**Product**
A benchtop automatic screen printing machine, one colour, for small flat parts.

**Who needs it and why**
- Small job shops that print tags, housings and badges in short runs. They print by hand today, and both speed and register suffer.
- One operator loads by hand. Jobs change weekly, so the shop must set the machine up itself.

**Volume and cost**
- 60 machines a year.
- Build cost under €4,500.

**Work**
- First job: flat plates 2 mm thick, 25.8 × 51.8 mm, with rounded corners and two corners cut off. Later jobs bring other outlines and heights.
- Parts up to 0.1 kg; image up to 30 × 50 mm.
- 1,500 parts an hour. Finished parts leave the machine by themselves, print side up.
- Print position within ±0.2 mm, with fine adjustment in both directions.
- Printing height adjustable by hand over 80 mm.
- At least 30 mm of opening under the screen between prints, for wiping it.
- The printing blade withstands an upward push of 80 N.

**Place and supplies**
- At most 1,250 mm long, 600 mm deep and 700 mm high in any setting.
- At most 65 kg, so that two people can lift it.
- Mains 230 V, at most 250 W.
- Shop air at 4 to 6 bar through 8 mm tube.
- Indoor workshop, with splashes of ink and solvent.

**Safety**
- An emergency stop removes power from everything that moves. Restarting needs a deliberate action.
- The raised head must not fall if the air fails.
- Where finished parts leave, gaps follow ISO 13854 for fingers (25 mm).

**Service**
- Wearing parts can be replaced on the bench with hand tools.

## Design

**What 1,500 parts an hour leaves**

1. **Time and loads.** Each part gets 3,600 / 1,500 = 2.4 s. I allow 40 N of printing thrust on a 36 mm blade, about 11 N/cm. The 80 N push is the structural load case.

**Getting parts in and out without stopping**

2. **An endless belt of nests.** With a single shuttle nest, the operator would have to unload and load in the second or so left after printing. A rotary table with ten nests at 80 mm pitch needs only a 255 mm pitch circle, but also a driven pick-off. A belt turns its nests over at the end, where a fixed tongue can lift the parts out. It has 21 fixtures at 80 mm, so 1,680 mm of T10 belt on two 18-tooth pulleys 750 mm apart. Four loading places stay clear of the screen.

3. **A tongue for unloading.** Each fixture has a 22 mm slot. The tray's 16 mm tongue enters it with 3 mm each side and slopes at 32°. Below a friction of tan 32° = 0.62, parts slide off print side up. The tray floor is cut back to at least 26 mm from the fixtures.

4. **One back plate carries the conveyor.** A 12 mm plate stands on four brackets, and two beams reach forward from it. With no front legs, an endless belt goes on from the front once the idler's arm is off.

**Stopping a nest in the right place**

5. **Stepper and sensor.** A pneumatic ratchet would fix the step and give no fine adjustment along the belt. A 2 N m stepper with a 3:1 gearbox gives 1.2 × 3 × 0.95 = 3.4 N m running. At the 28.6 mm pitch radius that is 119 N. Belt, fixtures and parts weigh under 4 kg: friction at 0.3 takes 12 N and 5 m/s² takes 20 N. A sensor at the print station sees the foot of the fixture about to be printed, and a count set on the touch screen adds the offset. To save cost there is no encoder, brake or index pin.

6. **Rails at the print station.** Two aluminium rails, whose hard anodising isn't in the model yet, guide the fixture's foot with 0.05 mm each side and support its wings. Belt edges alone would leave about 1 mm of play each side in their 62 mm track.

**Printing across the belt**

7. **Stroke direction.** A stroke along the belt would drag on the stepper and cover loading places. Across it, the drag goes into the rails and the cylinder lies beside the column.

8. **A column behind the belt.** A portal would need a leg in front of the deck, where the operator works. Two 16 mm rods, 102 mm apart, carry the head. The upright blade reaches 259 mm ahead of the front rod and 361 mm ahead of the rear one, on which the carriage is clamped. So 80 N gives 28.9 N m, and two rods of 402 mm³ each see 36 MPa. At 40 N and the highest setting, ignoring the top bar, the slope is 14,400 × 270 / (2 × 210,000 × 3,217) = 0.0029, or 1.0 mm at the blade. The two 12 mm traverse rods add about 0.2 mm. The depth screw is set against this flex.

9. **Air for the head.** Electric axes for lift, stroke and two blades would strain the cost aim, and these motions only run between stops.

| Motion | Needs | Has |
|---|---|---|
| Lift, bore 25 | 41 N of weight | 491 mm² × 0.5 MPa = 245 N |
| Stroke, bore 16, rod 6 | about 20 N of drag at friction 0.5 | 173 mm² × 0.5 MPa = 86 N |
| Squeegee, two bores of 10, rods 6 | 40 N | 100 mm² × 0.4 MPa = 40 N |

   The head is lowered at 1.5 bar: 62 N of air plus 41 N of weight is 103 N. That holds it on its stop against the 80 N push.

10. **Heights.** The lift is 36 mm. A self-locking Tr12 × 2 screw sets the height over 80 mm in 40 turns. Lifting 60 N at 30% efficiency takes 60 × 2 / (2π × 0.3) = 64 N mm. A lever then clamps the carriage to the rear rod.

11. **Screen and blades.** A pine frame of 190 × 276 mm holds polyester mesh 3 mm above the fixtures. A knob moves it 2 mm each way across the belt, against a spring. Squeegee and flood blade are plumbed in opposition from one valve, so one rises as the other drops. Both tilt by up to 30°.

**Making sixty a year**

12. **No moulds or castings.** At this volume their tooling would outweigh the savings per piece.
   - Plates, blocks and arms: milled 6061 flat bar, with related bores made in one set-up and dowels where beams, arms and guide block butt.
   - Pulleys: cut from toothed bar, so no teeth are machined.
   - Decks and tray: stainless sheet, which wipes clean of ink.
   - Base and cabinet: laser-cut, folded, welded and powder-coated steel.
   - Fixtures: milled phenolic laminate on two screws each, so a new outline needs a new set of fixtures but no tooling.
   - Buffers: turned TPU.

**Bought parts**
- Motor, gearbox, coupling, belt with welded cleats, 6202 bearings, ball bushings, lead screw, handwheel.
- Cylinders, valves, regulators and air unit.
- PLC, touch screen, 150 W supply, driver, contactor.

**Hoses and leads**
- The head's tubes and sensor leads run in spiral wrap. It hangs in a free loop, whose belly is the slack for height, lift and stroke.
- The motor lead runs apart, under the base.
- The emergency stop drops a self-holding contactor, which cuts motor driver and valves. The stroke valve closes in its centre, and a check valve holds the head.

**Order of assembly**
1. Weld and coat the base, fit the feet, mount and equip the cabinet.
2. Build the back plate with beams, bed, rear deck, pulleys and motor.
3. Slip the belt on, fit the idler's arm and tension the belt.
4. Add the front deck, rails, fixtures and tray; bolt the conveyor down.
5. Build the column upward, then add the stroke unit, screen and blades.
6. Run the tubes and leads, and test the stop circuit.

**Service**
- A key reaches the front belt tensioner through a hole in the deck's rolled end, once the hood there is off.
- Two knobs free the screen, and two screws free the squeegee.
- The switchgear comes out through the rear door on one plate, once the valves behind it are unscrewed.

**Check against the brief**
- 1,500 an hour: to be tested. Motion takes 0.32 step + 0.30 down + 0.09 blades + 0.27 print + 0.30 up + 0.27 flood = 1.55 s. That leaves 0.85 s for ramps, valves and the creep from the sensor edge.
- First plate, 0.1 kg: met; the nest is 26 × 52 mm with a ledge 2 mm down, and with such parts the belt takes 32 N of the motor's 119 N.
- Image 30 × 50 mm: met; 36 mm blade, stroke adjustable to 120 mm.
- Parts leave print side up: to be tested with wet ink, with taller parts and with the hood on, since the tray's level floor may stop them under it; a slope for it has to be worked out.
- ±0.2 mm: to be tested. The rails allow 0.05 mm and the nest 0.1 mm each way across the belt. Along it, the nest allows 0.1 mm too, and one full motor step is 180 / 600 = 0.3 mm, so the result rests on microsteps.
- Fine adjustment: met, by knob and by count.
- Height range: met, 80 mm.
- Opening: met, 37 mm at the lowest setting.
- 80 N on the blade: 36 MPa in the column rods and 80 × 183 / 340 = 43 MPa in the traverse rods, or 39 and 51 MPa with the blade tilted by 30°. Its cylinder's 6 mm rods then see the most, 80 × 32.5 / 42.4 = 61 MPa, where even mild steel bears 235 MPa; the blade clamps are to be tested. Above 40 N the blade first yields upward to its end stop.
- Size: met without guard and hoods, about 1,120 × 530 × 610 mm with all axes extended and the door shut; to be checked with them.
- Mass: 57.5 kg estimated without guard, hoods and larger blade cylinders, which may add 7.5 kg at most; to be weighed.
- Power: met; the 24 V loads draw about 4.2 A, or 101 W.
- Air: met for lift and stroke, which still have 196 N and 69 N at 4 bar; missed for the squeegee, whose 40 N then allows no pressure loss, while valve and regulator always take some. It needs larger bores, to be sized and tested, and a regulator limited to the 80 N of the load case; the bores add weight to the head.
- Ink and solvent: to be tested on the polyurethane parts, and on the polycarbonate and ABS of touch screen, buttons and proximity switches; vapour that the fan draws into the cabinet has to be assessed. The air unit has metal bowls and a nylon oiler dome, since polycarbonate can crack in solvent and burst.
- Stop and air failure: the stop is provided for, to be tested, and whether its one contactor is enough has to be worked out to ISO 13849-1; a restart takes power on, then start; air failure is missed, since a torn lift tube would let the head sink. The check valve must move from the manifold to the lift cylinder, with its pilot fed from before the lift regulator, whose 1.5 bar may not open it; its size, place and pilot tube have to be worked out. The lift's coil lowers the head and the valve's spring raises it. The other way round, each stop would open the check valve until the air is out.
- Finger gap at the outlet: met at the tray's floor, 26 mm; missed at the tongue, which runs 3 mm from the slot's walls, at the decks' rolled ends, which the wings pass at 2.6 mm, and by 0.4 mm above the base. A fixed hood must close in this end from the print station's guard down to the base, and another the idler's, where the wings pass the decks at 3.6 mm. The front deck's side plate reaches down to 1.5 mm from the base, since a hand would reach the lower run through the 50 mm under the deck. The reach through the parts' opening, and over the fixtures where they leave the idler's hood, has to be worked out to ISO 13857.
- Wearing parts with hand tools: met for squeegee and screen, and for belt, wear strip and pulleys once front deck and arms are off. The dowels of the drive and idler arms shut in belt and pulleys, and flush in their blind holes they would give no grip. So they stand 35 - 20 - 10 = 5 mm out of the beams. Their press of 0.01 mm takes about 2 kN to draw, or 0.2 kN on pincers that lever ten to one. The pressed bearings and the bonded stroke bushings are sold fitted, as drive shaft with pulley, idler, and guide block, which hand tools can change; the spares cost more. The glued buffers and pressed bronze bushes must be sold fitted too, on stops, height plate and top bar.
- Cost: not costed; parts and labour must be summed against the €4,500 before release. Catalogue pneumatics, bar-stock pulleys and the missing encoder serve it.

**Weak spots still open**
- A lost motor step shows only at the next sensor edge, so one lost in the creep spoils a print unseen. Tests at full load must show whether this needs an encoder.
- The print station has no guard. The head closes with 103 N, and the rail ends can trap a finger under the screen; this needs a risk assessment before sale. It must get a guard whose switch opens the stop circuit; the guard's distance from the screen has to be worked out and may cost a loading place. The model below doesn't have this guard yet, nor the two hoods, the rails' hard anodising, the larger blade cylinders, the squeegee's regulator limited to 80 N and the check valve at the lift cylinder, and all of them hold up its release.
- The tray holds about a dozen plates in one layer, some 30 s of output at full rate. That is short for an operator who also loads: a longer tray or a take-off belt has to be worked out.

design.py (build123d, millimetres) builds the pieces and their assembly, and ends with product, the parts list, where each made piece names the folder of its shop programs. Its other words: bodies: what moves as one, the first standing still; joins: how the copies of a body hold; joints: a tree, each at 0 in the pose drawn; stops: copies that meet at the end of a range; couples: gears, screws, belts and cables; followers: pushed along until they touch; springs: their two ends; cables: drawn only; order: each copy with the way it comes from, and how far; show: about six seconds of the product at work; bends: pressed aside as the other moves; in_place: wound, tied or threaded where it sits; carries: the load of its use; yearly: how many are made in a year; spec: the ratings, loads, sizes and flows of such a product; turn: leaves its place by turning; drives: what moves each axis; tools: tool points with their payload; unit: two parts of one bought reducer or screw. Part 1 of 5:

FILE: design.py
"""Benchtop automatic screen printer: a stepping fixture belt under a pneumatic print head."""

import functools
import math

from build123d import *


# ---------------------------------------------------------------- Holes and fits
PITCH = {3: 0.5, 4: 0.7, 5: 0.8, 6: 1, 8: 1.25, 12: 1.75}
TAP_DRILL = {3: 2.5, 4: 3.3, 5: 4.2, 6: 5, 8: 6.8, 12: 10.2}
CLEARANCE = {3: 3.4, 4: 4.5, 5: 5.5, 6: 6.6, 8: 9}
HEAD_ROOM = {3: 6.2, 4: 7.5, 5: 9.5, 6: 11, 8: 14}
CLINCH_HOLE = {4: 5.4, 6: 8.7}
LEAD_IN = 0.5
PIN_D = 4  # ISO 2338 dowels that locate the butt joints
TIGHT, PRESS, SLIP, BONDED, BUSH_PRESS = 0.01, 0.03, 0.02, 0.03, 0.04

# ---------------------------------------------------------------- Base
BASE_L, BASE_W, BASE_H, BASE_T, BASE_Z = 840, 462, 44, 3, 100
PAD_L, PAD_W, PAD_T = 72, 50, 8
FOOT_X, FOOT_D = 368, 60
RIB_L, RIB_W, RIB_H, RIB_WALL, RIB_YS = 826, 20, 30, 2, (100, 285)
STRIP_L, STRIP_W = 720, 25  # tapped bar under the conveyor brackets
COLUMN_PAD_W, COLUMN_PAD_YS = 200, (-24, 135)  # from the rear rib to the rear flange
GLAND_HOLE, BASE_GLANDS = 12.4, [(-320, 422), (363, 385)]  # the motor's lead down and up
EXHAUST_HOLE = 15  # the valves' silencers hang through the base, outside the cabinet
BASE_EARTH_AT = (132, 440)

# ---------------------------------------------------------------- Belt: T10, 168 teeth, on two pulleys of 18
TOOTH_PITCH, TOOTH_H, TOOTH_ROOT, TOOTH_TIP = 10, 2.5, 5.3, 3.5
GROOVE_H, GROOVE_MOUTH, GROOVE_FLOOR = 2.6, 6.2, 3.8
PULLEY_TEETH, PULLEY_R, PULLEY_W = 18, 27.7, 62
FLANGE_D, FLANGE_T, FLANGE_BORE, FLANGE_SCREW_R = 60, 1, 31, 21.3
BELT_W, BELT_T, BELT_Y = 60, 2, 117
AXLE_Z, IDLER_X, SPAN = 179, 371, 750
DRIVE_X = IDLER_X - SPAN
WRAP = PULLEY_TEETH * TOOTH_PITCH / 2
TURN_PER_MM = 180 / WRAP
STATION, STATIONS = 80, 21
FIRST = 46  # along the belt, from the top of the idler to the first fixture
UPPER, LOWER = range(0, 8), range(10, 19)  # the fixtures that stay on a straight run through a step
CLEAT_T, CLEAT_BOSS_D, CLEAT_BOSS_H, BACKING_T = 1, 7, 8, 0.3

FIXTURE_L, FIXTURE_W, FIXTURE_H, FIXTURE_FOOT_H = 34, 84, 21, 10
FINGER_SLOT_W, FINGER_SLOT_H = 22, 15
NEST = [(-14, -26), (1, -26), (12, -11), (12, 11), (1, 26), (-14, 26)]
NEST_FLOOR = [(-12, -24), (0, -24), (10, -10), (10, 10), (0, 24), (-12, 24)]
NEST_H, NEST_LEDGE_H, NEST_R = 4, 2, 4
FIXTURE_HOLES = [(-2, -19), (-2, 19)]

# ---------------------------------------------------------------- Conveyor frame; heights are from the axles
PLATE_Y, PLATE_T, PLATE_XS, PLATE_TOP = 235, 12, (-440, 420), 43
PLATE_DIP_XS, DIP_R = (-290, 112), 6
DECK_T, DECK_R, DECK_TOP, DECK_XS, DECK_GAP = 1.2, 30, 31, (-387, 378), 65
SIDE_T, SIDE_SCREW_ZS = 1.5, (-11, 17)
FRONT_DECK_YS = (SIDE_T, BELT_Y - DECK_GAP / 2)
REAR_DECK_YS = (BELT_Y + DECK_GAP / 2, PLATE_Y - 0.5)
DECK_SCREW_OFFSETS, SPARE_HOLE_XS, SPARE_HOLE_OFFSET = (42, 101), (98, 143), 104  # offsets are from the middle of the belt
BEARER_W, BEARER_T, BEARER_OFFSET, GUARD_T, GUARD_SCREW_Y = 80, 6, 75, 3, 12
BEAM_XS, BEAM_T, BEAM_BOTTOM, BEAM_SCREW_ZS = (-232, 212), 20, -23, (-10, 6)
BEAM_PIN_ZS, BEAM_PIN_SEAT = (-18.5, 17), 8
BEAM_TOP, BEAM_NOTCH = DECK_TOP - DECK_T - BEARER_T, 2 * BEARER_OFFSET - BEARER_W
BED_L, BED_T, BED_SCREW_Y = 672, 20, 18
WEAR_W, WEAR_H, WEAR_T, WEAR_TRACK = 67, 8, 4, PULLEY_W  # the belt is cut to its width within 0.5
BED_X = IDLER_X - SPAN / 2
BED_TOP = PULLEY_R - TOOTH_H - WEAR_T
WEAR_SCREW_XS = range(-321, 322, 107)
ARM_Y, ARM_T, ARM_H, ARM_SCREW_ZS, ARM_NOSE = 76, 14, 45, (-11, 1), 25
ARM_PIN_ZS, ARM_PIN_SEAT = (-18.5, 9), 10
KEY_HOLE = 7  # in the front deck's rolled end, for the key of the front jack screw
DRIVE_ARM_L = BEAM_XS[0] - BEAM_T / 2 - DRIVE_X
IDLER_ARM_L = IDLER_X - BEAM_XS[1] - BEAM_T / 2
TAKE_UP, TAKE_UP_W = (-10, 3), 15.2  # slackened, and with the idler's arm off, the belt lifts over the flange
BRACKET_L, BRACKET_W, BRACKET_H, BRACKET_SCREW_X = 56, 20, 16, 17
BRACKET_POST_W, BRACKET_POST_H, PLATE_SCREW_ZS = 20, 44, (8, 36)
BRACKET_XS = (-282, -59, 164, 387)
BRACKET_Y = PLATE_Y + PLATE_T + BRACKET_W / 2
STRIP_X = (BRACKET_XS[0] + BRACKET_XS[-1]) / 2

# 6202 ball bearings and a DIN 6885 key
BEARING_BORE, BEARING_D, BEARING_W, BEARING_LIP_D = 15, 35, 11, 30
COLLAR_D, HUB_D, COUPLING_BORE, IDLER_BORE, SPACER_BORE, SPACER_L = 20, 16, 14, 25, 15.5, 3
KEY_W, KEY_L, KEY_DEPTH = 5, 40, 3
PULLEY_Y = BELT_Y - PULLEY_W / 2
SHAFT_Y = PULLEY_Y - SPACER_L - BEARING_W
PLATE_SEAT = 10
# The ring that turns is pressed (m5 on the shaft, N7 in the idler); the ring that stands slides (H7, h6).
JOURNAL_D, HOUSING_D, IDLER_SEAT_D, AXLE_D = BEARING_BORE + TIGHT, BEARING_D + TIGHT, BEARING_D - SLIP, BEARING_BORE - TIGHT
COLLAR_L = PLATE_Y - PULLEY_Y - PULLEY_W
# Each shaft ends with its own hub of the Oldham coupling, so that the disc between the hubs floats
COUPLING_HUB, COUPLING_DISC, COUPLING_GAP, GEARBOX_SHAFT_L = 12, 11, 3, 31
COUPLING_Y = PLATE_Y + PLATE_T + COUPLING_GAP
SHAFT_STEPS = [(JOURNAL_D, BEARING_W + SPACER_L), (HUB_D - SLIP, PULLEY_W), (COLLAR_D, COLLAR_L + PLATE_SEAT - BEARING_W), (JOURNAL_D, BEARING_W),
               (COUPLING_BORE - SLIP, PLATE_T - PLATE_SEAT + COUPLING_GAP + COUPLING_HUB)]
AXLE_STEPS = [(AXLE_D, ARM_T + SPACER_L + PULLEY_W), (COLLAR_D, COLLAR_L), (BEARING_BORE, PLATE_T)]
AXLE_Y = ARM_Y - ARM_T / 2

BOX_W, BOX_T, CHEEK_SCREW_Z = 80, 10, 18
CHEEK_L = COUPLING_GAP + COUPLING_HUB + COUPLING_DISC + GEARBOX_SHAFT_L - BOX_T
CHEEK_X = (BOX_W - BOX_T) / 2
GEARBOX_Y = PLATE_Y + PLATE_T + CHEEK_L + BOX_T
NEMA_SIDE, NEMA_PILOT, NEMA_HOLES = 57, 38.1, 47.14  # NEMA 23 face
GEARBOX_L, MOTOR_L = 53, 76

# Under the screen a rail on each deck carries the fixture's wing and guides its foot; y is from the middle of the belt
WING_RAIL_L, WING_RAIL_W, WING_RAIL_PLAY, WING_RAIL_LEAD, WING_RAIL_BEVEL = 90, 26, 0.05, (12, 1.5), 1.5
WING_RAIL_Y = BELT_W / 2 + WING_RAIL_PLAY
WING_RAIL_H = PULLEY_R + BELT_T + CLEAT_T + FIXTURE_FOOT_H - DECK_TOP - WING_RAIL_PLAY
WING_RAIL_SCREW_X, WING_RAIL_SCREW_Y = 30, 49
# The sensor in the rear rail sees the foot of the very fixture that is to be printed. The belt creeps on from that edge by a count
# that is set on the touch screen, which is the register along the belt
HOME_D, HOME_L, HOME_GAP, HOME_Z = 4, 36, 2, 4.5

TRAY_X, TRAY_L, TRAY_W, TRAY_H, TRAY_T, TRAY_Z = -442, 183, 150, 33, 1.5, 3
TRAY_NOTCH_L, TRAY_NOTCH_W = 19, 136  # keeps floor and arm 25 from the fixtures' path (ISO 13854, finger)
# The floor's tongue rises into the fixtures' slot and lifts each part out of its nest; its face passes the axle at STRIPPER_R
STRIPPER_W, STRIPPER_SLOPE, STRIPPER_R, STRIPPER_TIP = 16, 32, 44.5, 5
TRAY_ARM_T, TRAY_ARM_W, PRONG_W, PRONG_L, PRONG_Y = 8, 20, 15, 155, 45
TRAY_SCREW_X, TRAY_SCREW_ZS = -431, (-14, 30)
TRAY_BRACKET_W, TRAY_BRACKET_ZS = 18, (-30, 39)

# ---------------------------------------------------------------- Column; x and y are from the front rod
COLUMN_X, COLUMN_Y = -130, 320
ROD_D, ROD_SPAN, ROD_SEAT, ROD_THREAD = 16, 102, 5, (6, 15)
SCREW_Y, SCREW_D, SCREW_LEAD, SCREW_JOURNAL = 31, 12, 2, 10  # Tr12 x 2
COLUMN_FOOT_W, COLUMN_FOOT_H, COLUMN_END = 54, 24, 24
COLUMN_BOLTS = [(x, y) for x in (-16, 16) for y in (30, 72)]
DOWEL_D, DOWEL_L, DOWELS = 6, 32, [(-18, 48), (18, 54)]
CLAMP_SLIT, FOOT_CLAMP_YS = 2, (-16, ROD_SPAN + 16)
TOP_BAR_Z, TOP_BAR_W, TOP_BAR_T, TOP_BAR_END = 467, 28, 15, 13
TOP_BUSH_D, TOP_BUSH_FLANGE = 14, 2
ROD_L = TOP_BAR_Z + ROD_SEAT - BASE_Z
WHEEL_D, WHEEL_Z, WHEEL_TURN, CRANK_R = 84, TOP_BAR_Z + TOP_BAR_T + TOP_BUSH_FLANGE, -107, 36
HEIGHT_Z, HEIGHT_XS, HEIGHT_T = 246, (-20, 30), 15
HEIGHT_CLAMP_Y, LEVER_THREAD_L, LEVER_TURN = ROD_SPAN + 14, 30, 90
BUSH_D, BUSH_L, NUT_D, NUT_FLANGE, NUT_SCREW_X = 20, 40, 18, 5, 14
LIFT_Z, LIFT_W, LIFT_H = 291, 44, 50
LIFT_BUSHING_D, LIFT_BUSHING_L, CIRCLIP_GROOVE_D, CIRCLIP_T = 28, 70, 27, 1.5  # LM16LUU
LIFT_AT, LIFT_BODY, LIFT_BODY_L, LIFT_HOLES = (8, 71), 40, 96, 28
DOWN_STOP_AT = (10, 48)
RING_D, RING_H = 26, 20
ANVIL_H, STOP_PAD_D, STOP_PAD_H, STOP_HEAD = 5.3, 20, 8, (16, 2.5)
HEIGHT_RANGE, LIFT_STROKE = (-2, 78), 36  # at the top, the lifted head stays 2 under the top bar
STOP_COLLAR_D, STOP_COLLAR_BORE, STOP_COLLAR_L, STOP_PIN_D = 18, SCREW_D + 0.1, 10, 3
THRUST_WASHER_T, THRUST_PLAY, HUB_L, HUB_RECESS = 2, 0.1, 20, 4

# ---------------------------------------------------------------- Print stroke; x and z are from the cylinder's axis
HEAD_X, STROKE_Z = -93, 332
GUIDE_Y, GUIDE_T, GUIDE_W, GUIDE_TOP = 251, 15, 30, 37
LIFT_NOSE = GUIDE_Y + GUIDE_T - COLUMN_Y
GUIDE_WING_X, GUIDE_WING_TOP, GUIDE_SCREWS = -31, 13, [(-23, -24), (-23, 0)]
GUIDE_PINS, GUIDE_PIN_SEAT = [(-21, -35), (-21, -12)], 9
RAIL_D, RAIL_L, RAIL_Z, RAIL_SEAT, RAIL_THREAD = 12, 275, 22, 4, (5, 12)
RAIL_BUSHING_D, RAIL_BUSHING_L, RAIL_GROOVE_D, RAIL_GROOVE_END = 21, 57, 20, 5.5  # LM12LUU
SNAP_RING_D, SNAP_RING_T, RAIL_SLEEVE_BORE = 23, 1.2, RAIL_BUSHING_D + 0.1
RAIL_BUSHING_PROUD = RAIL_GROOVE_END + SNAP_RING_T
RAIL_BUSHING_Y, RAIL_SLEEVE_L = GUIDE_Y - RAIL_BUSHING_PROUD, RAIL_BUSHING_L - 2 * RAIL_BUSHING_PROUD - GUIDE_T
STROKE_BODY_L, STROKE_CAP_D, STROKE_NOSE_L, STROKE_PORTS = 220, 20, 17, (7, 213)  # ISO 6432, bore 16
NOSE_HOLE, NOSE_NUT, NOSE_SPACER_D, NOSE_SPACER_L = 16.5, (19, 4), 20, 7  # the nut stands clear of the bushings, where a socket takes it
NOSE_RELIEF_W, NOSE_RELIEF = STROKE_CAP_D + 0.5, GUIDE_T + NOSE_SPACER_L + NOSE_NUT[1] - STROKE_NOSE_L
HEAD_PLATE_Y, HEAD_PLATE_W, HEAD_PLATE_T, HEAD_PLATE_H = 129, 42, 10, 60
STOP_W, STOP_T, STOP_ZS, STOP_YS = 26, 8, (-32, 58), (180, 330)
STOP_SLIT, STOP_SLIT_Z, STOP_SCREW_Z = 2.5, 41, 33  # the slit takes an end mill
BUFFER_D, BUFFER_L, BUFFER_PLAY = 21, 9, 0.5
BUFFER_RECESS = (17, 1.5)  # clears the bushing's seal
TARGET_H, TARGET_T, TARGET_Z, TARGET_GAP = 15, 0.5, 50, 2.5
SENSOR_REACH = BUFFER_L - TARGET_T - TARGET_GAP  # beyond each end of the bushing
SENSOR_PLATE_XS, SENSOR_PLATE_T = (-18, 16), 3
SENSOR_PLATE_YS = (-RAIL_BUSHING_PROUD - SENSOR_REACH, RAIL_BUSHING_L - RAIL_BUSHING_PROUD + SENSOR_REACH)
SENSOR_SIDE, SENSOR_L, SENSOR_GRIP, SENSOR_XS, SENSOR_HOLE_Y = 18, 34, 13.5, (4, -8), 28.5  # SN04
SENSOR_HOLES = [(x, SENSOR_HOLE_Y) for x in (-5.5, 5.5)]
SENSOR_PLATE_SCREW_X = 11.5

# ---------------------------------------------------------------- Blades; heights are from the blade's edge
BLADE_BODY_W, BLADE_BODY_T, BLADE_BODY_H, BLADE_BODY_Z = 42, 22, 63, 326
BLADE_YS = (HEAD_PLATE_Y - 1.5 * BLADE_BODY_T, HEAD_PLATE_Y - 0.5 * BLADE_BODY_T)
BLADE_SCREW_X, BLADE_SCREW_Z = 17, 27  # as on TN10 cylinders: bores of 10 at 18 apart, holes of 3.4 at 34
BLADE_PORTS = [(-5.5, 19), (5.5, 50)]
BLADE_STROKE, BLADE_RISE, SQUEEGEE_DROP = 25, 10, 8  # rise and drop are from the mesh; at full tilt 4 of the stroke are left
OFF_CONTACT = 3  # how far the squeegee presses the mesh down onto the work
TWIN_X, TWIN_D, TWIN_ZS, END_PLATE_T = 9, 6, (77, 176), 6
BRIDGE_L, BRIDGE_W, BRIDGE_T = 38, 14, 6
LOCK_RING_D, LOCK_RING_H, STOP_TIP_H, DEPTH_STUD_L, DEPTH_KNOB_D = 20, 10, 6, 60, 20
CAP_FLOOR = 2  # under the thread of a cap or thrust pad
PIVOT_Z, PIVOT_BAR_L, PIVOT_BAR_H, PIVOT_D, PIVOT_SEAT, PIVOT_SCREW_X = 65, 43.6, 12, 6, 9, 4
YOKE_W, YOKE_T, YOKE_ZS, LUG_XS, LUG_TOP, LUG_SCREW_Z, LUG_SLIT = 86, 12, (29, 55), (22, 33), 79, 73, 1.2
YOKE_SLOT_W, YOKE_SLOT_TOP, LEVEL_Z = 4, 46, 38
YOKE_WINDOW_W, YOKE_WINDOW_ZS, YOKE_WINDOW_DEPTH = 6, (43, 47), 5  # at each end of the slot; its corners are round
YOKE_SPARE_HOLES = [(x, 32) for x in (-39, 39)]  # for the set screws of a wide holder
HOLDER_W, HOLDER_ZS, HOLDER_STEP_Z, HOLDER_FACE_Y, HOLDER_TONGUE = 40, (8, 28.5), 26, 1.5, 3.9
JAW_Y, JAW_T, JAW_SCREW_X, JAW_SCREW_Z = -3, 3, 12, 21
SQUEEGEE_W, SQUEEGEE_T = 36, 5
FLOOD_W, FLOOD_T, FLOOD_WING, FLOOD_WING_H = 46, 1, 10, 22
BLADE_TILT, LUG_BEVEL = 30, 3  # the bevels let the two tilted yokes pass each other

# ---------------------------------------------------------------- Screen and its holder; x is from the print axis
SCREEN_W, SCREEN_L, BAR_W, BAR_H, TENON_T, GLUE_GAP, MESH_T = 190, 276, 25, 20, 7, 0.1, 0.3
SCREEN_Z, SCREEN_BACK = 234, 247
MESH_GRIP = 60  # beyond the frame, for the stretcher; trimmed off after gluing
CHANNEL_L, CHANNEL_H, CHANNEL_W, CHANNEL_T = 122, 50, 30, 5
CHANNEL_Z = SCREEN_Z - MESH_T - CHANNEL_T + CHANNEL_H / 2
CLAMP_X, CLAMP_Y, CLAMP_SPARE_X, CLAMP_STUD_L = 44, -17, 32, 45
HANGER_Y, HANGER_W, HANGER_T, HANGER_BLOCK_H = 254, 32, 8, 20
HANGER_TAB_XS, HANGER_TAB_Y = (-55, -15), 46
HANGER_SCREWS = [(-27, 20), (-45, 38), (-25, 38)]
HANGER_XS, REGISTER_SCREW_Y, BLOCK_SCREW_Y, REGISTER_PLAY = (-54, 40), 9, 25, 2
TONGUE_W, TONGUE_T, TONGUE_SCREW_XS = 28, 8, (-30, -10, 10, 30)
TONGUE_Z = LIFT_Z - HANGER_T - HANGER_BLOCK_H - TONGUE_T / 2
REGISTER_X, REGISTER_STEPS = 51, [(6, 14), (8, 22), (6.4, 4), (18, 18), (26, 28)]
KEY_RIB_W, KEY_RIB_H, KEY_GROOVE_H, KEY_RIB_PLAY = 8, 2, 2.5, 0.04  # on the tongue, in line with the knob
# The return spring lies in the hanger block and keeps the channel on the knob's tip with 60 to 100 N
RETURN_X, RETURN_Z, RETURN_BORE, RETURN_SHOULDER, RETURN_HEAD = 26, 270, 10, (5, 30), (9, 4)
SPRING_D, SPRING_WIRE, SPRING_COILS, SPRING_FREE, SPRING_L = 9, 1.4, 9, 29, 21
SPRING_SEAT = RETURN_SHOULDER[1] - REGISTER_PLAY - SPRING_L

# ---------------------------------------------------------------- Cabinet; from the middle of its front lower edge
CABINET_X, CABINET_Y = 254, 290
CABINET_W, CABINET_D, CABINET_H, CABINET_T, CABINET_LIP = 330, 171, 377, 1.5, 25
CREASE_Z, LEAN_Y = 206, 33
LEAN = math.degrees(math.atan2(LEAN_Y, CABINET_H - CREASE_Z))
CABINET_SCREWS = [(x, y) for x in (-150, 150) for y in (35, 140)]
HMI_V, HMI_CUT = 99, (132, 80)
BUTTON_HOLE, BUTTON_U, BUTTON_VS = 22.3, 118, (131, 89, 47)  # IEC 60947 22 mm units
VENT_AT, VENT_L, VENT_SLOT, VENT_PITCH, VENT_SLOTS = (80, 68), 60, 3.5, 7, 9
FAN_D, FAN_T, FAN_HOLES, STUD_L, STUD_FLANGE = 80, 15, 71.5, 25, 0.8
AIR_AT, AIR_SCREWS, AIR_PORT, GROMMET_HOLE = (192, 52, 136), [(78, 157), (78, 115)], (131, 88), 16
HARNESS_AT, HARNESS_HOLE = (96, 62), 25.4  # for an M25 gland
INLET_AT, INLET_CUT, INLET_SCREWS = (130, 200), (28, 32), 36
EARTH_AT = (130, 150)
DOOR_W, DOOR_ZS = CABINET_W - 2 * CABINET_LIP - 4, (3, CABINET_H - CABINET_LIP - 2)
HINGE_X, HINGE_ZS, HINGE_HOLES, HINGE_PIN = DOOR_W / 2 + 1, (70, 285), (12, 12), 5
LOCK_AT, LOCK_D, LOCK_FLATS, DOOR_EARTH_AT = (-115, 270), 16, 14, (100, 180)
DOOR_STOP_XS, DOOR_STOP_ZS = (-154, -132), (20, 340)
BOARD_W, BOARD_ZS, BOARD_T, STANDOFF_L = 260, (8, 222), 2, 10  # the mounting plate
BOARD_SCREWS = [(x, z) for x in (-124, 124) for z in (30, 146)]
DIN_RAIL_L, DIN_RAIL_ZS, DIN_SCREW_X = 256, (200, 66), 110  # EN 60715 35 x 7.5
DUCT_X, DUCT_Z, DUCT_L, DUCT_SCREW_X = 58, 130, 120, 50  # it ends short of the power supply, which has 20 of air below and 40 above
MANIFOLD_AT, MANIFOLD_SCREWS, VALVE_PITCH, CHECK_VALVE_H = (-50, 131), [(-36, -16), (36, 16)], 19, 10
MANIFOLD_L, MANIFOLD_H, EXHAUST_Y, PORT_Z, FOOT_T = 3 * VALVE_PITCH + 4, 26, 12, 16, 6
LIFT_REGULATOR_AT, LIFT_REGULATOR_BODY = (14, 88), (20, 24, 26)
DUMP_VALVE_AT, DUMP_VALVE_BODY, FOOT_EAR = (62, 131), (40, 40, 36), 10
DUMP_COIL, PRESSURE_SWITCH = [(10, 3), (22, 26)], (17, 30)
MAIN_FITTING, SMALL_FITTING = (14, 20), (10, 14)  # push-in, for 8 and 4 mm tube
REGULATOR_AT, REGULATOR_NECK, REGULATOR_GAUGE_D = (95, 268), 30, 24  # the squeegee's, through the left wall beside the print head

# ---------------------------------------------------------------- Where the groups stand
UP, DOWN = Rot(0, 0, 0), Rot(180, 0, 0)
FRONT, BACK = Rot(90, 0, 0), Rot(-90, 0, 0)
LEFT, RIGHT = Rot(0, -90, 0), Rot(0, 90, 0)
HALF_TURN = Rot(0, 0, 180)
STANDING = (Align.CENTER, Align.CENTER, Align.MIN)
HANGING = (Align.CENTER, Align.CENTER, Align.MAX)

BASE = Pos(0, 0, BASE_Z)
PLATE = Pos(0, PLATE_Y, AXLE_Z)
BEAMS = [Pos(x, 0, AXLE_Z) for x in BEAM_XS]
BRACKETS = [Pos(x, BRACKET_Y, BASE_Z) for x in BRACKET_XS]
BED = Pos(BED_X, BELT_Y, AXLE_Z + BED_TOP)
DECK = Pos(0, 0, AXLE_Z + DECK_TOP)
WING_RAILS = [DECK * Pos(HEAD_X, BELT_Y) * turn for turn in (HALF_TURN, UP)]
GEARBOX = Pos(DRIVE_X, GEARBOX_Y, AXLE_Z) * BACK
MOTOR = GEARBOX * Pos(0, 0, GEARBOX_L)
COLUMN = Pos(COLUMN_X, COLUMN_Y, BASE_Z)
TOP_BAR = Pos(COLUMN_X, COLUMN_Y, TOP_BAR_Z)
WHEEL = Pos(COLUMN_X, COLUMN_Y + SCREW_Y, WHEEL_Z) * Rot(0, 0, WHEEL_TURN)
HEIGHT = Pos(COLUMN_X, COLUMN_Y, HEIGHT_Z)
LIFT = Pos(COLUMN_X, COLUMN_Y, LIFT_Z)
LIFT_CYLINDER = HEIGHT * Pos(*LIFT_AT)
GUIDE = Pos(HEAD_X, GUIDE_Y, STROKE_Z)
STROKE_CYLINDER = GUIDE * Pos(0, GUIDE_T - NOSE_RELIEF, 0) * BACK
SENSOR_PLATE = GUIDE * Pos(0, 0, GUIDE_TOP)
SENSORS = [Pos(SENSOR_XS[0], SENSOR_PLATE_YS[0], SENSOR_PLATE_T), Pos(SENSOR_XS[1], SENSOR_PLATE_YS[1], SENSOR_PLATE_T) * HALF_TURN]
HEAD_PLATE = Pos(HEAD_X, HEAD_PLATE_Y, STROKE_Z)
STOPS = [Pos(HEAD_X, y, STROKE_Z) for y in STOP_YS]
BLADE_BODIES = [Pos(HEAD_X, y, BLADE_BODY_Z) for y in BLADE_YS]
BLADES = [Pos(HEAD_X, BLADE_YS[0], SCREEN_Z + SQUEEGEE_DROP), Pos(HEAD_X, BLADE_YS[1], SCREEN_Z)]
YOKES = [BLADES[0], BLADES[1] * HALF_TURN]  # back to back, so that a key reaches the screws of each
HOLDERS = [BLADES[0], BLADES[1] * Pos(0, -2 * JAW_Y - HOLDER_TONGUE)]
SCREEN = Pos(HEAD_X, SCREEN_BACK - SCREEN_L / 2, SCREEN_Z)
CHANNEL = Pos(HEAD_X, SCREEN_BACK + CHANNEL_T, CHANNEL_Z)
HANGER = Pos(HEAD_X, HANGER_Y, LIFT_Z)
CLAMPS = [Pos(HEAD_X + x, SCREEN_BACK + CHANNEL_T + CLAMP_Y, SCREEN_Z + BAR_H) for x in (-CLAMP_X, CLAMP_X)]
CABINET = Pos(CABINET_X, CABINET_Y, BASE_Z)
PANEL = Pos(0, 0, CREASE_Z) * Rot(90 - LEAN, 0, 0)
HMI = CABINET * PANEL * Pos(0, HMI_V)
POWER_ON, POWER_OFF = (CABINET * PANEL * Pos(-BUTTON_U, v) for v in BUTTON_VS[:2])
EMERGENCY, STOP, START = (CABINET * PANEL * Pos(BUTTON_U, v) for v in BUTTON_VS)
BOARD = CABINET * Pos(0, CABINET_T + STANDOFF_L + BOARD_T, 0)
FAN = CABINET * Pos(CABINET_W / 2 - CABINET_T - STUD_FLANGE, *VENT_AT) * LEFT
HARNESS = CABINET * Pos(-CABINET_W / 2, *HARNESS_AT) * LEFT
INLET = CABINET * Pos(-CABINET_W / 2, *INLET_AT) * LEFT
DOOR = CABINET * Pos(0, CABINET_D, 0)
HINGES = [DOOR * Pos(HINGE_X, 0, z) for z in HINGE_ZS]
LOCK = DOOR * Pos(LOCK_AT[0], 0, LOCK_AT[1]) * BACK
AIR = CABINET * Pos(*AIR_AT)
MANIFOLD, LIFT_REGULATOR, DUMP_VALVE = (CABINET * Pos(*at) for at in (MANIFOLD_AT, LIFT_REGULATOR_AT, DUMP_VALVE_AT))
REGULATOR = CABINET * Pos(-CABINET_W / 2, *REGULATOR_AT) * LEFT


# ================================================================ Features
def facing(way, *points):
    """Places at the points whose z axis points that way: out of a hole, or up a screw's head."""
    return [Pos(*point) * way for point in points]


def within(frames, spots):
    """The spots of a piece, for each of its copies."""
    return [frame * spot for frame in (frames if isinstance(frames, list) else [frames]) for spot in spots]


def sunk(spots, depth):
    return [spot * Pos(0, 0, -depth) for spot in spots]


def both(size):
    return (-size, size)


def square(side, z=0):
    return [(x, y, z) for x in both(side / 2) for y in both(side / 2)]


def block(xs, ys, zs, mode=Mode.ADD):
    with Locations((min(xs), min(ys), min(zs))):
        Box(abs(xs[1] - xs[0]), abs(ys[1] - ys[0]), abs(zs[1] - zs[0]), align=Align.MIN, mode=mode)


def boss(spots, d, height):
    with Locations(*spots):
        Cylinder(d / 2, height, align=STANDING)


def drill(spots, d, depth):
    with Locations(*spots):
        Cylinder(d / 2, depth, align=HANGING, mode=Mode.SUBTRACT)


def cone(spots, d, depth):
    with Locations(*spots):
        Cone(d / 2, d / 2 + depth, depth, align=HANGING, mode=Mode.SUBTRACT)


def counterbore(spots, m, depth):
    drill(spots, CLEARANCE[m], depth)
    drill(spots, HEAD_ROOM[m], m + 0.4)


def countersink(spots, m, depth):
    """For ISO 10642 heads."""
    drill(spots, CLEARANCE[m], depth)
    cone(spots, CLEARANCE[m], (2.24 * m - CLEARANCE[m]) / 2)


def tap(spots, m, depth):
    """A blind thread, drilled three pitches deeper."""
    drill(spots, TAP_DRILL[m], depth + 3 * PITCH[m])
    drill(spots, m, depth)


def tap_through(spots, m, depth):
    drill(spots, m, depth)


def seat(spots, d, depth):
    """A reamed or bored seat with its lead-in."""
    drill(spots, d, depth)
    cone(spots, d, LEAD_IN)


def pin_seat(spots, depth, grip=PRESS):
    """A blind hole that grips a dowel, drilled deeper than it is reamed."""
    drill(spots, PIN_D - 0.2, depth + 1.5)
    seat(spots, PIN_D - grip, depth)


def stack(steps, z=0, at=UP):
    """Cylinders (diameter, length) end to end along z."""
    for d, length in steps:
        boss([at * Pos(0, 0, z)], d, length)
        z += length


def outline(plane, corners, radii=None):
    """A polygon on the plane; radii gives the fillet of a corner by its number."""
    with BuildSketch(plane) as sketch:
        with BuildLine():
            Polyline(*corners, close=True)
        make_face()
        for k, r in (radii or {}).items():
            fillet(sketch.vertices().sort_by_distance((*corners[k], 0))[0], r)
    return sketch.sketch


def prism(plane, corners, length, radii=None, mode=Mode.ADD):
    extrude(outline(plane, corners, radii), length, dir=plane.z_dir, mode=mode)


def hexagon(at, across, height):
    with BuildSketch(Plane(at)) as sketch:
        RegularPolygon(across / 2, 6, major_radius=False)
    extrude(sketch.sketch, height)


def slot(at, centres, width, depth, mode=Mode.SUBTRACT):
    with BuildSketch(Plane(at)) as sketch:
        SlotCenterToCenter(centres, width)
    extrude(sketch.sketch, -depth, mode=mode)


def fold(plane, corners, t, length):
    """Sheet bent anticlockwise through its outer corners, with an inner radius of one thickness."""
    points = [Vector(*corner) for corner in corners]
    lefts = [Vector(a.Y - b.Y, b.X - a.X).normalized() for a, b in zip(points, points[1:])]
    mitres = [lefts[0], *((a + b) / (1 + a.dot(b)) for a, b in zip(lefts, lefts[1:])), lefts[-1]]
    inner = [(p.X + t * m.X, p.Y + t * m.Y) for p, m in zip(points, mitres)]
    bends = range(1, len(corners) - 1)
    prism(plane, [*corners, *inner[::-1]], length, {**{k: 2 * t for k in bends}, **{len(corners) + k: t for k in bends}})


def shaft_profile(steps):
    """(radius, z) along a stepped shaft, with a lead-in on every outer corner."""
    points, z = [], 0
    sizes = [0, *(d for d, _ in steps), 0]
    for k, (d, length) in enumerate(steps):
        r, end = d / 2, z + length
        points += [(r - LEAD_IN, z), (r, z + LEAD_IN)] if d - sizes[k] > 3 * LEAD_IN else [(r, z + max(d - sizes[k], 0) / 2)]
        points += [(r, end - LEAD_IN), (r - LEAD_IN, end)] if d - sizes[k + 2] > 3 * LEAD_IN else [(r, end - max(d - sizes[k + 2], 0) / 2)]
        z = end
    return points


def turned(steps):
    profile = shaft_profile(steps)
    revolve(outline(Plane.XZ, [(0, 0), *profile, (0, profile[-1][1])]), Axis.Z)


def on_belt(s):
    """The place on the line between the axles that belongs to s along the belt; its z axis points out through the belt."""
    if s < SPAN:
        x, turn = -s, 0
    elif s < SPAN + WRAP:
        x, turn = -SPAN, (s - SPAN) * TURN_PER_MM
    elif s < 2 * SPAN + WRAP:
        x, turn = s - 2 * SPAN - WRAP, 180
    else:
        x, turn = 0, (s - 2 * SPAN) * TURN_PER_MM
    return x, turn


BELT = Pos(IDLER_X, BELT_Y, AXLE_Z)
CLEATS = [BELT * Pos(x, 0, 0) * Rot(0, -turn, 0) for x, turn in (on_belt(FIRST + STATION * k) for k in range(STATIONS))]
FIXTURES = [cleat * Pos(0, 0, PULLEY_R + BELT_T + CLEAT_T) for cleat in CLEATS]


def on_axle(x, y):
    """Along a pulley's axis, turned so that the grooves meet the belt's teeth."""
    return Pos(x, y, AXLE_Z) * BACK * Rot(0, 0, -90 - FIRST * TURN_PER_MM)


# ================================================================ Hole patterns, each in the coordinates of its piece
PLATE_BRACKET_HOLES = facing(FRONT, *[(x, 0, BASE_Z + z - AXLE_Z) for x in BRACKET_XS for z in PLATE_SCREW_ZS])
PLATE_BEAM_HOLES = facing(BACK, *[(x, PLATE_T, z) for x in BEAM_XS for z in BEAM_SCREW_ZS])
PLATE_PIN_HOLES = facing(BACK, *[(x, PLATE_T, z) for x in BEAM_XS for z in BEAM_PIN_ZS])
PLATE_CHEEK_HOLES = facing(FRONT, *[(DRIVE_X + x, 0, z) for x in both(CHEEK_X) for z in both(CHEEK_SCREW_Z)])
PLATE_TRAY_HOLES = [Pos(TRAY_SCREW_X, PLATE_T, TRAY_SCREW_ZS[0]) * BACK, Pos(TRAY_SCREW_X, 0, TRAY_SCREW_ZS[1]) * FRONT]
PLATE_JACK_HOLE = facing(RIGHT, (PLATE_XS[1], PLATE_T / 2, 0))
BRACKET_HOLES = facing(UP, *[(x, 0, BRACKET_H) for x in both(BRACKET_SCREW_X)])
BEAM_SIDE_HOLES = facing(FRONT, *[(0, SIDE_T, z) for z in SIDE_SCREW_ZS])
BEAM_DECK_HOLES = facing(UP, *[(0, BELT_Y + y, BEAM_TOP) for offset in DECK_SCREW_OFFSETS for y in both(offset)])
BEAM_GUARD_HOLES = facing(DOWN, *[(0, BELT_Y + middle + y, BEAM_BOTTOM) for middle in both(BEARER_OFFSET) for y in both(GUARD_SCREW_Y)])
BEAM_ARM_PINS = [facing(way, *[(x, ARM_Y, z) for z in ARM_PIN_ZS]) for way, x in ((RIGHT, BEAM_T / 2), (LEFT, -BEAM_T / 2))]
WING_RAIL_HOLES = facing(UP, *[(x, WING_RAIL_SCREW_Y, WING_RAIL_H) for x in both(WING_RAIL_SCREW_X)])
HOME_HOLE = Pos(0, WING_RAIL_Y, HOME_Z) * FRONT
PULLEY_FACES = [DOWN, Pos(0, 0, PULLEY_W)]
FLANGE_HOLES = [Rot(0, 0, turn + 180 / PULLEY_TEETH) * Pos(FLANGE_SCREW_R, 0) for turn in (0, 120, 240)]
BED_HOLES = facing(UP, *[(x - BED_X, y, 0) for x in BEAM_XS for y in both(BED_SCREW_Y)])
WEAR_HOLES = facing(UP, *[(x, 0, WEAR_T) for x in WEAR_SCREW_XS])
NEST_HOLES = facing(UP, *[(x, y, FIXTURE_H - NEST_H) for x, y in FIXTURE_HOLES])
BOX_HOLES = facing(UP, *[(x, y, 0) for x in both(CHEEK_X) for y in both(CHEEK_SCREW_Z)])
GEARBOX_HOLES = facing(DOWN, *square(NEMA_HOLES, -BOX_T))
COLUMN_HOLES = facing(UP, *[(x, y, COLUMN_FOOT_H) for x, y in COLUMN_BOLTS])
FOOT_CLAMP_HOLES = facing(LEFT, *[(-COLUMN_FOOT_W / 2, y, COLUMN_FOOT_H / 2) for y in FOOT_CLAMP_YS])
ROD_AXES = facing(UP, (0, 0, 0), (0, ROD_SPAN, 0))
LIFT_CYLINDER_HOLES = within(Pos(*LIFT_AT), facing(UP, *square(LIFT_HOLES, HEIGHT_T)))
HEIGHT_CLAMP_HOLE = facing(LEFT, (HEIGHT_XS[0], HEIGHT_CLAMP_Y, HEIGHT_T / 2))
NUT_HOLES = facing(DOWN, *[(x, SCREW_Y, 0) for x in both(NUT_SCREW_X)])
HUB_HOLES = [Rot(0, 0, turn) * Pos(13, 0, 7) * RIGHT for turn in (35, 125)]
GUIDE_HOLES = facing(FRONT, *[(x, 0, z) for x, z in GUIDE_SCREWS])
GUIDE_PIN_HOLES = facing(FRONT, *[(x, 0, z) for x, z in GUIDE_PINS])
STOP_PIN_HOLE = Pos(STOP_COLLAR_D / 2, 0, STOP_COLLAR_L / 2) * RIGHT
RAIL_AXES = facing(FRONT, (0, 0, RAIL_Z), (0, 0, -RAIL_Z))
STOP_HOLE = facing(RIGHT, (STOP_W / 2, STOP_T / 2, STOP_SCREW_Z))
SENSOR_PLATE_HOLES = facing(UP, *[(x, GUIDE_T / 2, SENSOR_PLATE_T) for x in both(SENSOR_PLATE_SCREW_X)])
SENSOR_SCREW_HOLES = within(SENSORS, facing(UP, *SENSOR_HOLES))
BLADE_BODY_HOLES = facing(FRONT, *[(x, -BLADE_BODY_T / 2, BLADE_SCREW_Z) for x in both(BLADE_SCREW_X)])
BRIDGE_HOLES = facing(UP, *[(x, 0, BRIDGE_T) for x in both(TWIN_X)])
PIVOT_BAR_HOLES = facing(DOWN, *[(x, 0, -PIVOT_BAR_H / 2) for x in both(PIVOT_SCREW_X)])
PIVOT_SEATS = [Pos(-PIVOT_BAR_L / 2, 0, 0) * LEFT, Pos(PIVOT_BAR_L / 2, 0, 0) * RIGHT]
LUG_HOLES = facing(FRONT, *[(x, -YOKE_T / 2, LUG_SCREW_Z) for x in both(sum(LUG_XS) / 2)])
LEVEL_HOLE = facing(FRONT, (0, -YOKE_T / 2, LEVEL_Z))
JAW_HOLES = facing(FRONT, *[(x, HOLDER_FACE_Y, JAW_SCREW_Z) for x in both(JAW_SCREW_X)])
JAW_FACE_HOLES = sunk(JAW_HOLES, JAW_Y - JAW_T - HOLDER_FACE_Y)
HANGER_HOLES = facing(DOWN, *[(x, y, -HANGER_T) for x, y in HANGER_SCREWS])
REGISTER_HOLES = facing(UP, *[(x, REGISTER_SCREW_Y, 0) for x in HANGER_XS])
HANGER_BLOCK_HOLES = facing(UP, *[(x, BLOCK_SCREW_Y, 0) for x in HANGER_XS])
CHANNEL_HOLES = facing(FRONT, *[(x, -CHANNEL_T, TONGUE_Z - CHANNEL_Z) for x in TONGUE_SCREW_XS])
CLAMP_NUT_HOLES = facing(DOWN, *[(x, CLAMP_Y, CHANNEL_H / 2 - CHANNEL_T) for x in both(CLAMP_X)])
CABINET_HOLES = facing(UP, *[(x, y, CABINET_T) for x, y in CABINET_SCREWS])
BOARD_HOLES = facing(BACK, *[(x, 0, z) for x, z in BOARD_SCREWS])
DIN_HOLES = facing(BACK, *[(x, 0, z) for z in DIN_RAIL_ZS for x in both(DIN_SCREW_X)], *[(DUCT_X + x, 0, DUCT_Z) for x in both(DUCT_SCREW_X)])
AIR_HOLES = facing(RIGHT, *[(CABINET_W / 2, y, z) for y, z in AIR_SCREWS])
FRAME_LEAF_HOLES = facing(BACK, *[(HINGE_HOLES[0], 0, z) for z in both(HINGE_HOLES[1])])
DOOR_LEAF_HOLES = facing(BACK, *[(-HINGE_HOLES[0], 0, z) for z in both(HINGE_HOLES[1])])
MANIFOLD_HOLES = facing(UP, *MANIFOLD_SCREWS)
LIFT_REGULATOR_HOLES, DUMP_VALVE_HOLES = (facing(UP, *[(0, y) for y in both((body[1] + FOOT_EAR) / 2)]) for body in (LIFT_REGULATOR_BODY, DUMP_VALVE_BODY))
VALVE_FLOOR_HOLES = within(MANIFOLD, MANIFOLD_HOLES) + within(LIFT_REGULATOR, LIFT_REGULATOR_HOLES) + within(DUMP_VALVE, DUMP_VALVE_HOLES)
MANIFOLD_EXHAUSTS = facing(DOWN, *[(0, y) for y in both(EXHAUST_Y)])
EXHAUSTS = within(MANIFOLD, MANIFOLD_EXHAUSTS) + [DUMP_VALVE * DOWN]
MANIFOLD_IN, MANIFOLD_END = Pos(MANIFOLD_L / 2, 0, PORT_Z) * RIGHT, Pos(-MANIFOLD_L / 2, 0, PORT_Z) * LEFT
LIFT_REGULATOR_PORTS, DUMP_VALVE_PORTS = ([Pos(body[0] / 2, 0, PORT_Z) * RIGHT, Pos(-body[0] / 2, 0, PORT_Z) * LEFT]
                                          for body in (LIFT_REGULATOR_BODY, DUMP_VALVE_BODY))

# M5 air ports; a throttle's outlet points along the x axis of its port
LIFT_PORTS = [Pos(LIFT_BODY / 2, y, z) * RIGHT * HALF_TURN for y, z in ((12, -28), (0, -88))]
STROKE_PORT_SPOTS = [Pos(8.5, 0, STROKE_PORTS[0]) * RIGHT * HALF_TURN, Pos(8.5, 0, STROKE_PORTS[1]) * RIGHT * Rot(0, 0, 90)]
BLADE_PORT_SPOTS = facing(LEFT, *[(-BLADE_BODY_W / 2, y, z) for y, z in BLADE_PORTS])


# ================================================================ Base
def make_base():
    """A folded tray; the ears of its flanges close the corners."""
    # Each top corner keeps the relief of its two bends
    x, bend = BASE_L / 2, 2 * BASE_T
    with BuildPart() as base:
        fold(Plane.YZ.offset(bend - x), [(BASE_W, -BASE_H), (BASE_W, 0), (0, 0), (0, -BASE_H)], BASE_T, BASE_L - 2 * bend)
        fold(Plane.XZ.offset(bend - BASE_W), [(x, -BASE_H), (x, 0), (-x, 0), (-x, -BASE_H)], BASE_T, BASE_W - 2 * bend)
        for y in (0, BASE_W - BASE_T):
            block(both(x), (y, y + BASE_T), (-BASE_H, -bend))
        for side in both(1):
            block((side * x, side * (x - BASE_T)), (BASE_T + 0.5, BASE_W - BASE_T - 0.5), (-BASE_H, -bend))
        drill(facing(UP, *[(a + b, BRACKET_Y) for a in BRACKET_XS for b in both(BRACKET_SCREW_X)]), CLEARANCE[6], BASE_T)
        drill(facing(UP, *[(COLUMN_X + a, COLUMN_Y + b) for a, b in COLUMN_BOLTS]), CLEARANCE[8], BASE_T)
        seat(facing(UP, *[(COLUMN_X + a, COLUMN_Y + b) for a, b in DOWELS]), DOWEL_D + SLIP, BASE_T)
        drill(facing(UP, *[(CABINET_X + a, CABINET_Y + b) for a, b in CABINET_SCREWS]), CLEARANCE[5], BASE_T)
        drill(sunk(VALVE_FLOOR_HOLES, BASE_Z) + facing(UP, BASE_EARTH_AT), CLEARANCE[4], BASE_T)
        drill(facing(UP, *BASE_GLANDS), GLAND_HOLE, BASE_T)
        drill(sunk(within(EXHAUSTS, [DOWN]), BASE_Z), EXHAUST_HOLE, BASE_T)
    return base.part


def make_foot_pad():
    """Its origin is over the foot; its long end reaches the corner of the base."""
    end = BASE_L / 2 - FOOT_X
    with BuildPart() as pad:
        block((end - PAD_L, end), both(PAD_W / 2), (-PAD_T, 0))
        fillet(pad.edges().filter_by(Axis.Z), 2)
        drill([UP], 12.5, PAD_T)
    return pad.part


def make_base_rib():
    with BuildPart() as rib:
        with BuildSketch(Plane.YZ):
            RectangleRounded(RIB_W, RIB_H, 2 * RIB_WALL)
            RectangleRounded(RIB_W - 2 * RIB_WALL, RIB_H - 2 * RIB_WALL, RIB_WALL, mode=Mode.SUBTRACT)
        extrude(amount=RIB_L / 2, both=True)
    return rib.part


def make_tapped_strip():
    with BuildPart() as strip:
        Box(STRIP_L, STRIP_W, PAD_T, align=HANGING)
        tap_through(facing(UP, *[(a + b - STRIP_X, 0) for a in BRACKET_XS for b in both(BRACKET_SCREW_X)]), 6, PAD_T)
    return strip.part


def make_column_pad():
    with BuildPart() as pad:
        block(both(COLUMN_PAD_W / 2), COLUMN_PAD_YS, (-PAD_T, 0))
        fillet(pad.edges().filter_by(Axis.Z), 4)
        tap_through(facing(UP, *COLUMN_BOLTS), 8, PAD_T)
        seat(facing(UP, *DOWELS), DOWEL_D + SLIP, PAD_T)
    return pad.part


# ================================================================ Conveyor
def take_up_slot(at, depth):
    slot(at * Pos(sum(TAKE_UP) / 2, 0), TAKE_UP[1] - TAKE_UP[0], TAKE_UP_W, depth)


def make_back_plate():
    """Carries the whole conveyor. It dips to the level of the decks under the screen."""
    (left, right), (a, b), bottom = PLATE_XS, PLATE_DIP_XS, BASE_Z - AXLE_Z
    corners = [(left, bottom), (right, bottom), (right, PLATE_TOP), (b, PLATE_TOP), (b, DECK_TOP), (a, DECK_TOP), (a, PLATE_TOP), (left, PLATE_TOP)]
    with BuildPart() as plate:
        prism(Plane.XZ, corners, -PLATE_T, {4: DIP_R, 5: DIP_R})
        drill(facing(FRONT, (DRIVE_X, 0, 0)), BEARING_LIP_D, PLATE_T)
        seat(facing(FRONT, (DRIVE_X, 0, 0)), HOUSING_D, PLATE_SEAT)
        take_up_slot(Pos(IDLER_X, 0, 0) * FRONT, PLATE_T)
        drill(PLATE_JACK_HOLE, CLEARANCE[6], right - IDLER_X)
        drill(PLATE_BRACKET_HOLES, CLEARANCE[6], PLATE_T)
        drill(PLATE_BEAM_HOLES, CLEARANCE[8], PLATE_T)
        seat(within(sunk(PLATE_PIN_HOLES, PLATE_T), [DOWN]), PIN_D + SLIP, PLATE_T)
        counterbore(PLATE_CHEEK_HOLES + PLATE_TRAY_HOLES[1:], 5, PLATE_T)
        tap_through(PLATE_TRAY_HOLES[:1], 5, PLATE_T)
        drill(facing(FRONT, (DRIVE_X, 0, DECK_TOP + 1)), CLEARANCE[5], PLATE_T)
    return plate.part


def make_bracket():
    """Its post takes the conveyor's overhang on two screws, one above the other."""
    with BuildPart() as bracket:
        Box(BRACKET_L, BRACKET_W, BRACKET_H, align=STANDING)
        Box(BRACKET_POST_W, BRACKET_W, BRACKET_POST_H, align=STANDING)
        counterbore(BRACKET_HOLES, 6, BRACKET_H)
        tap_through(facing(FRONT, *[(0, -BRACKET_W / 2, z) for z in PLATE_SCREW_ZS]), 6, BRACKET_W)
    return bracket.part

def make_cross_beam():
    """Reaches forward from the back plate between the two runs of the belt."""
    floor = BED_TOP - BED_T
    with BuildPart() as beam:
        block(both(BEAM_T / 2), (SIDE_T, PLATE_Y), (BEAM_BOTTOM, BEAM_TOP))
        block(both(BEAM_T), [BELT_Y + y for y in both(BEAM_NOTCH / 2)], (floor, BEAM_TOP), Mode.SUBTRACT)
        tap(facing(UP, *[(0, BELT_Y + y, floor) for y in both(BED_SCREW_Y)]), 5, 13)
        tap(BEAM_DECK_HOLES + BEAM_GUARD_HOLES, 4, 8.5)
        tap(BEAM_SIDE_HOLES, 5, 8)
        tap(facing(BACK, *[(0, PLATE_Y, z) for z in BEAM_SCREW_ZS]), 8, 20)
        drill(facing(RIGHT, *[(BEAM_T / 2, ARM_Y, z) for z in ARM_SCREW_ZS]), CLEARANCE[6], BEAM_T)
        pin_seat(facing(BACK, *[(0, PLATE_Y, z) for z in BEAM_PIN_ZS]), BEAM_PIN_SEAT)
        seat(BEAM_ARM_PINS[0], PIN_D + SLIP, BEAM_T)
    return beam.part


def make_belt_bed():
    with BuildPart() as bed:
        Box(BED_L, BELT_W, BED_T, align=HANGING)
        counterbore(BED_HOLES, 5, BED_T)
        tap(sunk(WEAR_HOLES, WEAR_T), 3, 8)
    return bed.part


def make_wear_strip():
    """Carries the upper run; its lips stand in line with the idler's flanges."""
    with BuildPart() as strip:
        Box(BED_L, WEAR_W, WEAR_H, align=STANDING)
        block(both(BED_L / 2), both(WEAR_TRACK / 2), (WEAR_T, WEAR_H), Mode.SUBTRACT)
        countersink(WEAR_HOLES, 3, WEAR_T)
    return strip.part


def make_drive_arm():
    """Holds the front bearing of the drive shaft."""
    with BuildPart() as arm:
        block((0, DRIVE_ARM_L), both(ARM_T / 2), both(ARM_H / 2))
        boss(facing(FRONT, (0, ARM_T / 2, 0)), ARM_H, ARM_T)
        drill(facing(BACK, (0, ARM_T / 2, 0)), BEARING_LIP_D, ARM_T)
        seat(facing(BACK, (0, ARM_T / 2, 0)), HOUSING_D, BEARING_W)
        tap(facing(RIGHT, *[(DRIVE_ARM_L, 0, z) for z in ARM_SCREW_ZS]), 6, 17)
        pin_seat(facing(RIGHT, *[(DRIVE_ARM_L, 0, z) for z in ARM_PIN_ZS]), ARM_PIN_SEAT, TIGHT)
    return arm.part


def make_idler_arm():
    """Holds the front end of the idler's axle and its jack screw."""
    with BuildPart() as arm:
        block((-IDLER_ARM_L, ARM_NOSE), both(ARM_T / 2), both(ARM_H / 2))
        chamfer(arm.edges().filter_by(Axis.Y).group_by(Axis.X)[-1], 10)
        take_up_slot(Pos(0, -ARM_T / 2, 0) * FRONT, ARM_T)
        drill(facing(RIGHT, (ARM_NOSE, 0, 0)), CLEARANCE[6], ARM_NOSE)
        tap(facing(LEFT, *[(-IDLER_ARM_L, 0, z) for z in ARM_SCREW_ZS]), 6, 17)
        pin_seat(facing(LEFT, *[(-IDLER_ARM_L, 0, z) for z in ARM_PIN_ZS]), ARM_PIN_SEAT, TIGHT)
    return arm.part


def pulley_corners():
    """The section of T10 pulley bar: each groove, and the middle of the land after it."""
    # Stock profiles are given by their corners, so each land is two chords
    rim, floor, step = math.sqrt(PULLEY_R**2 - GROOVE_MOUTH**2 / 4), PULLEY_R - GROOVE_H, 360 / PULLEY_TEETH
    groove = [Vector(rim, -GROOVE_MOUTH / 2), Vector(floor, -GROOVE_FLOOR / 2), Vector(floor, GROOVE_FLOOR / 2), Vector(rim, GROOVE_MOUTH / 2)]
    groove.append(Vector(PULLEY_R, 0).rotate(Axis.Z, step / 2))
    return [tuple(point.rotate(Axis.Z, k * step))[:2] for k in range(PULLEY_TEETH) for point in groove]


KEYWAY_TO = HUB_D / 2 + KEY_W - KEY_DEPTH + 0.3


def make_drive_pulley():
    with BuildPart() as pulley:
        prism(Plane.XY, pulley_corners(), PULLEY_W)
        seat(PULLEY_FACES, HUB_D, PULLEY_W)
        block((0, KEYWAY_TO), both(KEY_W / 2), (0, PULLEY_W), Mode.SUBTRACT)
    return pulley.part


def make_idler_pulley():
    with BuildPart() as pulley:
        prism(Plane.XY, pulley_corners(), PULLEY_W)
        drill([DOWN], IDLER_BORE, PULLEY_W)
        seat(PULLEY_FACES, IDLER_SEAT_D, BEARING_W)
        tap(within(PULLEY_FACES, FLANGE_HOLES), 3, 6)
    return pulley.part


def make_idler_flange():
    """Keeps the belt on the idler and a bearing in its seat."""
    with BuildPart() as flange:
        Cylinder(FLANGE_D / 2, FLANGE_T, align=STANDING)
        Hole(FLANGE_BORE / 2)
        drill(sunk(FLANGE_HOLES, -FLANGE_T), CLEARANCE[3], FLANGE_T)
    return flange.part


KEY_Z = BEARING_W + SPACER_L + PULLEY_W / 2


def make_drive_shaft():
    with BuildPart() as shaft:
        turned(SHAFT_STEPS)
        slot(Pos(HUB_D / 2, 0, KEY_Z) * RIGHT, KEY_L - KEY_W, KEY_W, KEY_DEPTH)
    return shaft.part


def make_idler_axle():
    """Stands still; a jack screw pulls on each end."""
    with BuildPart() as axle:
        turned(AXLE_STEPS)
        tap_through(facing(RIGHT, *[(COLLAR_D / 2, 0, y - AXLE_Y) for y in (ARM_Y, PLATE_Y + PLATE_T / 2)]), 6, COLLAR_D)
    return axle.part


def make_spacer():
    with BuildPart() as spacer:
        Cylinder(COLLAR_D / 2, SPACER_L, align=STANDING)
        Hole(SPACER_BORE / 2)
    return spacer.part


def make_motor_cheek():
    with BuildPart() as cheek:
        block(both(BOX_T / 2), (0, CHEEK_L), both(PLATE_TOP))
        tap(facing(FRONT, *[(0, 0, z) for z in both(CHEEK_SCREW_Z)]), 5, 12)
        tap(facing(BACK, *[(0, CHEEK_L, z) for z in both(CHEEK_SCREW_Z)]), 5, 12)
    return cheek.part


def make_motor_plate():
    with BuildPart() as plate:
        Box(BOX_W, 2 * PLATE_TOP, BOX_T, align=HANGING)
        seat([UP], NEMA_PILOT + 0.05, BOX_T)
        counterbore(GEARBOX_HOLES, 5, BOX_T)
        drill(BOX_HOLES, CLEARANCE[5], BOX_T)
    return plate.part


DECK_SCREWS = [(x, y) for x in BEAM_XS for y in DECK_SCREW_OFFSETS]
TAPPED_DECK_HOLES = [(x, SPARE_HOLE_OFFSET) for x in SPARE_HOLE_XS] + [(HEAD_X + x, WING_RAIL_SCREW_Y) for x in both(WING_RAIL_SCREW_X)]


def make_deck_bearer():
    """Flat bar that carries a deck from end to end; the front one is the rear one turned over."""
    with BuildPart() as bearer:
        block(DECK_XS, [BEARER_OFFSET + y for y in both(BEARER_W / 2)], both(BEARER_T / 2))
        drill(sunk(facing(UP, *DECK_SCREWS), -BEARER_T / 2), CLEARANCE[4], BEARER_T)
        tap_through(sunk(facing(UP, *TAPPED_DECK_HOLES), -BEARER_T / 2), 4, BEARER_T)
    return bearer.part
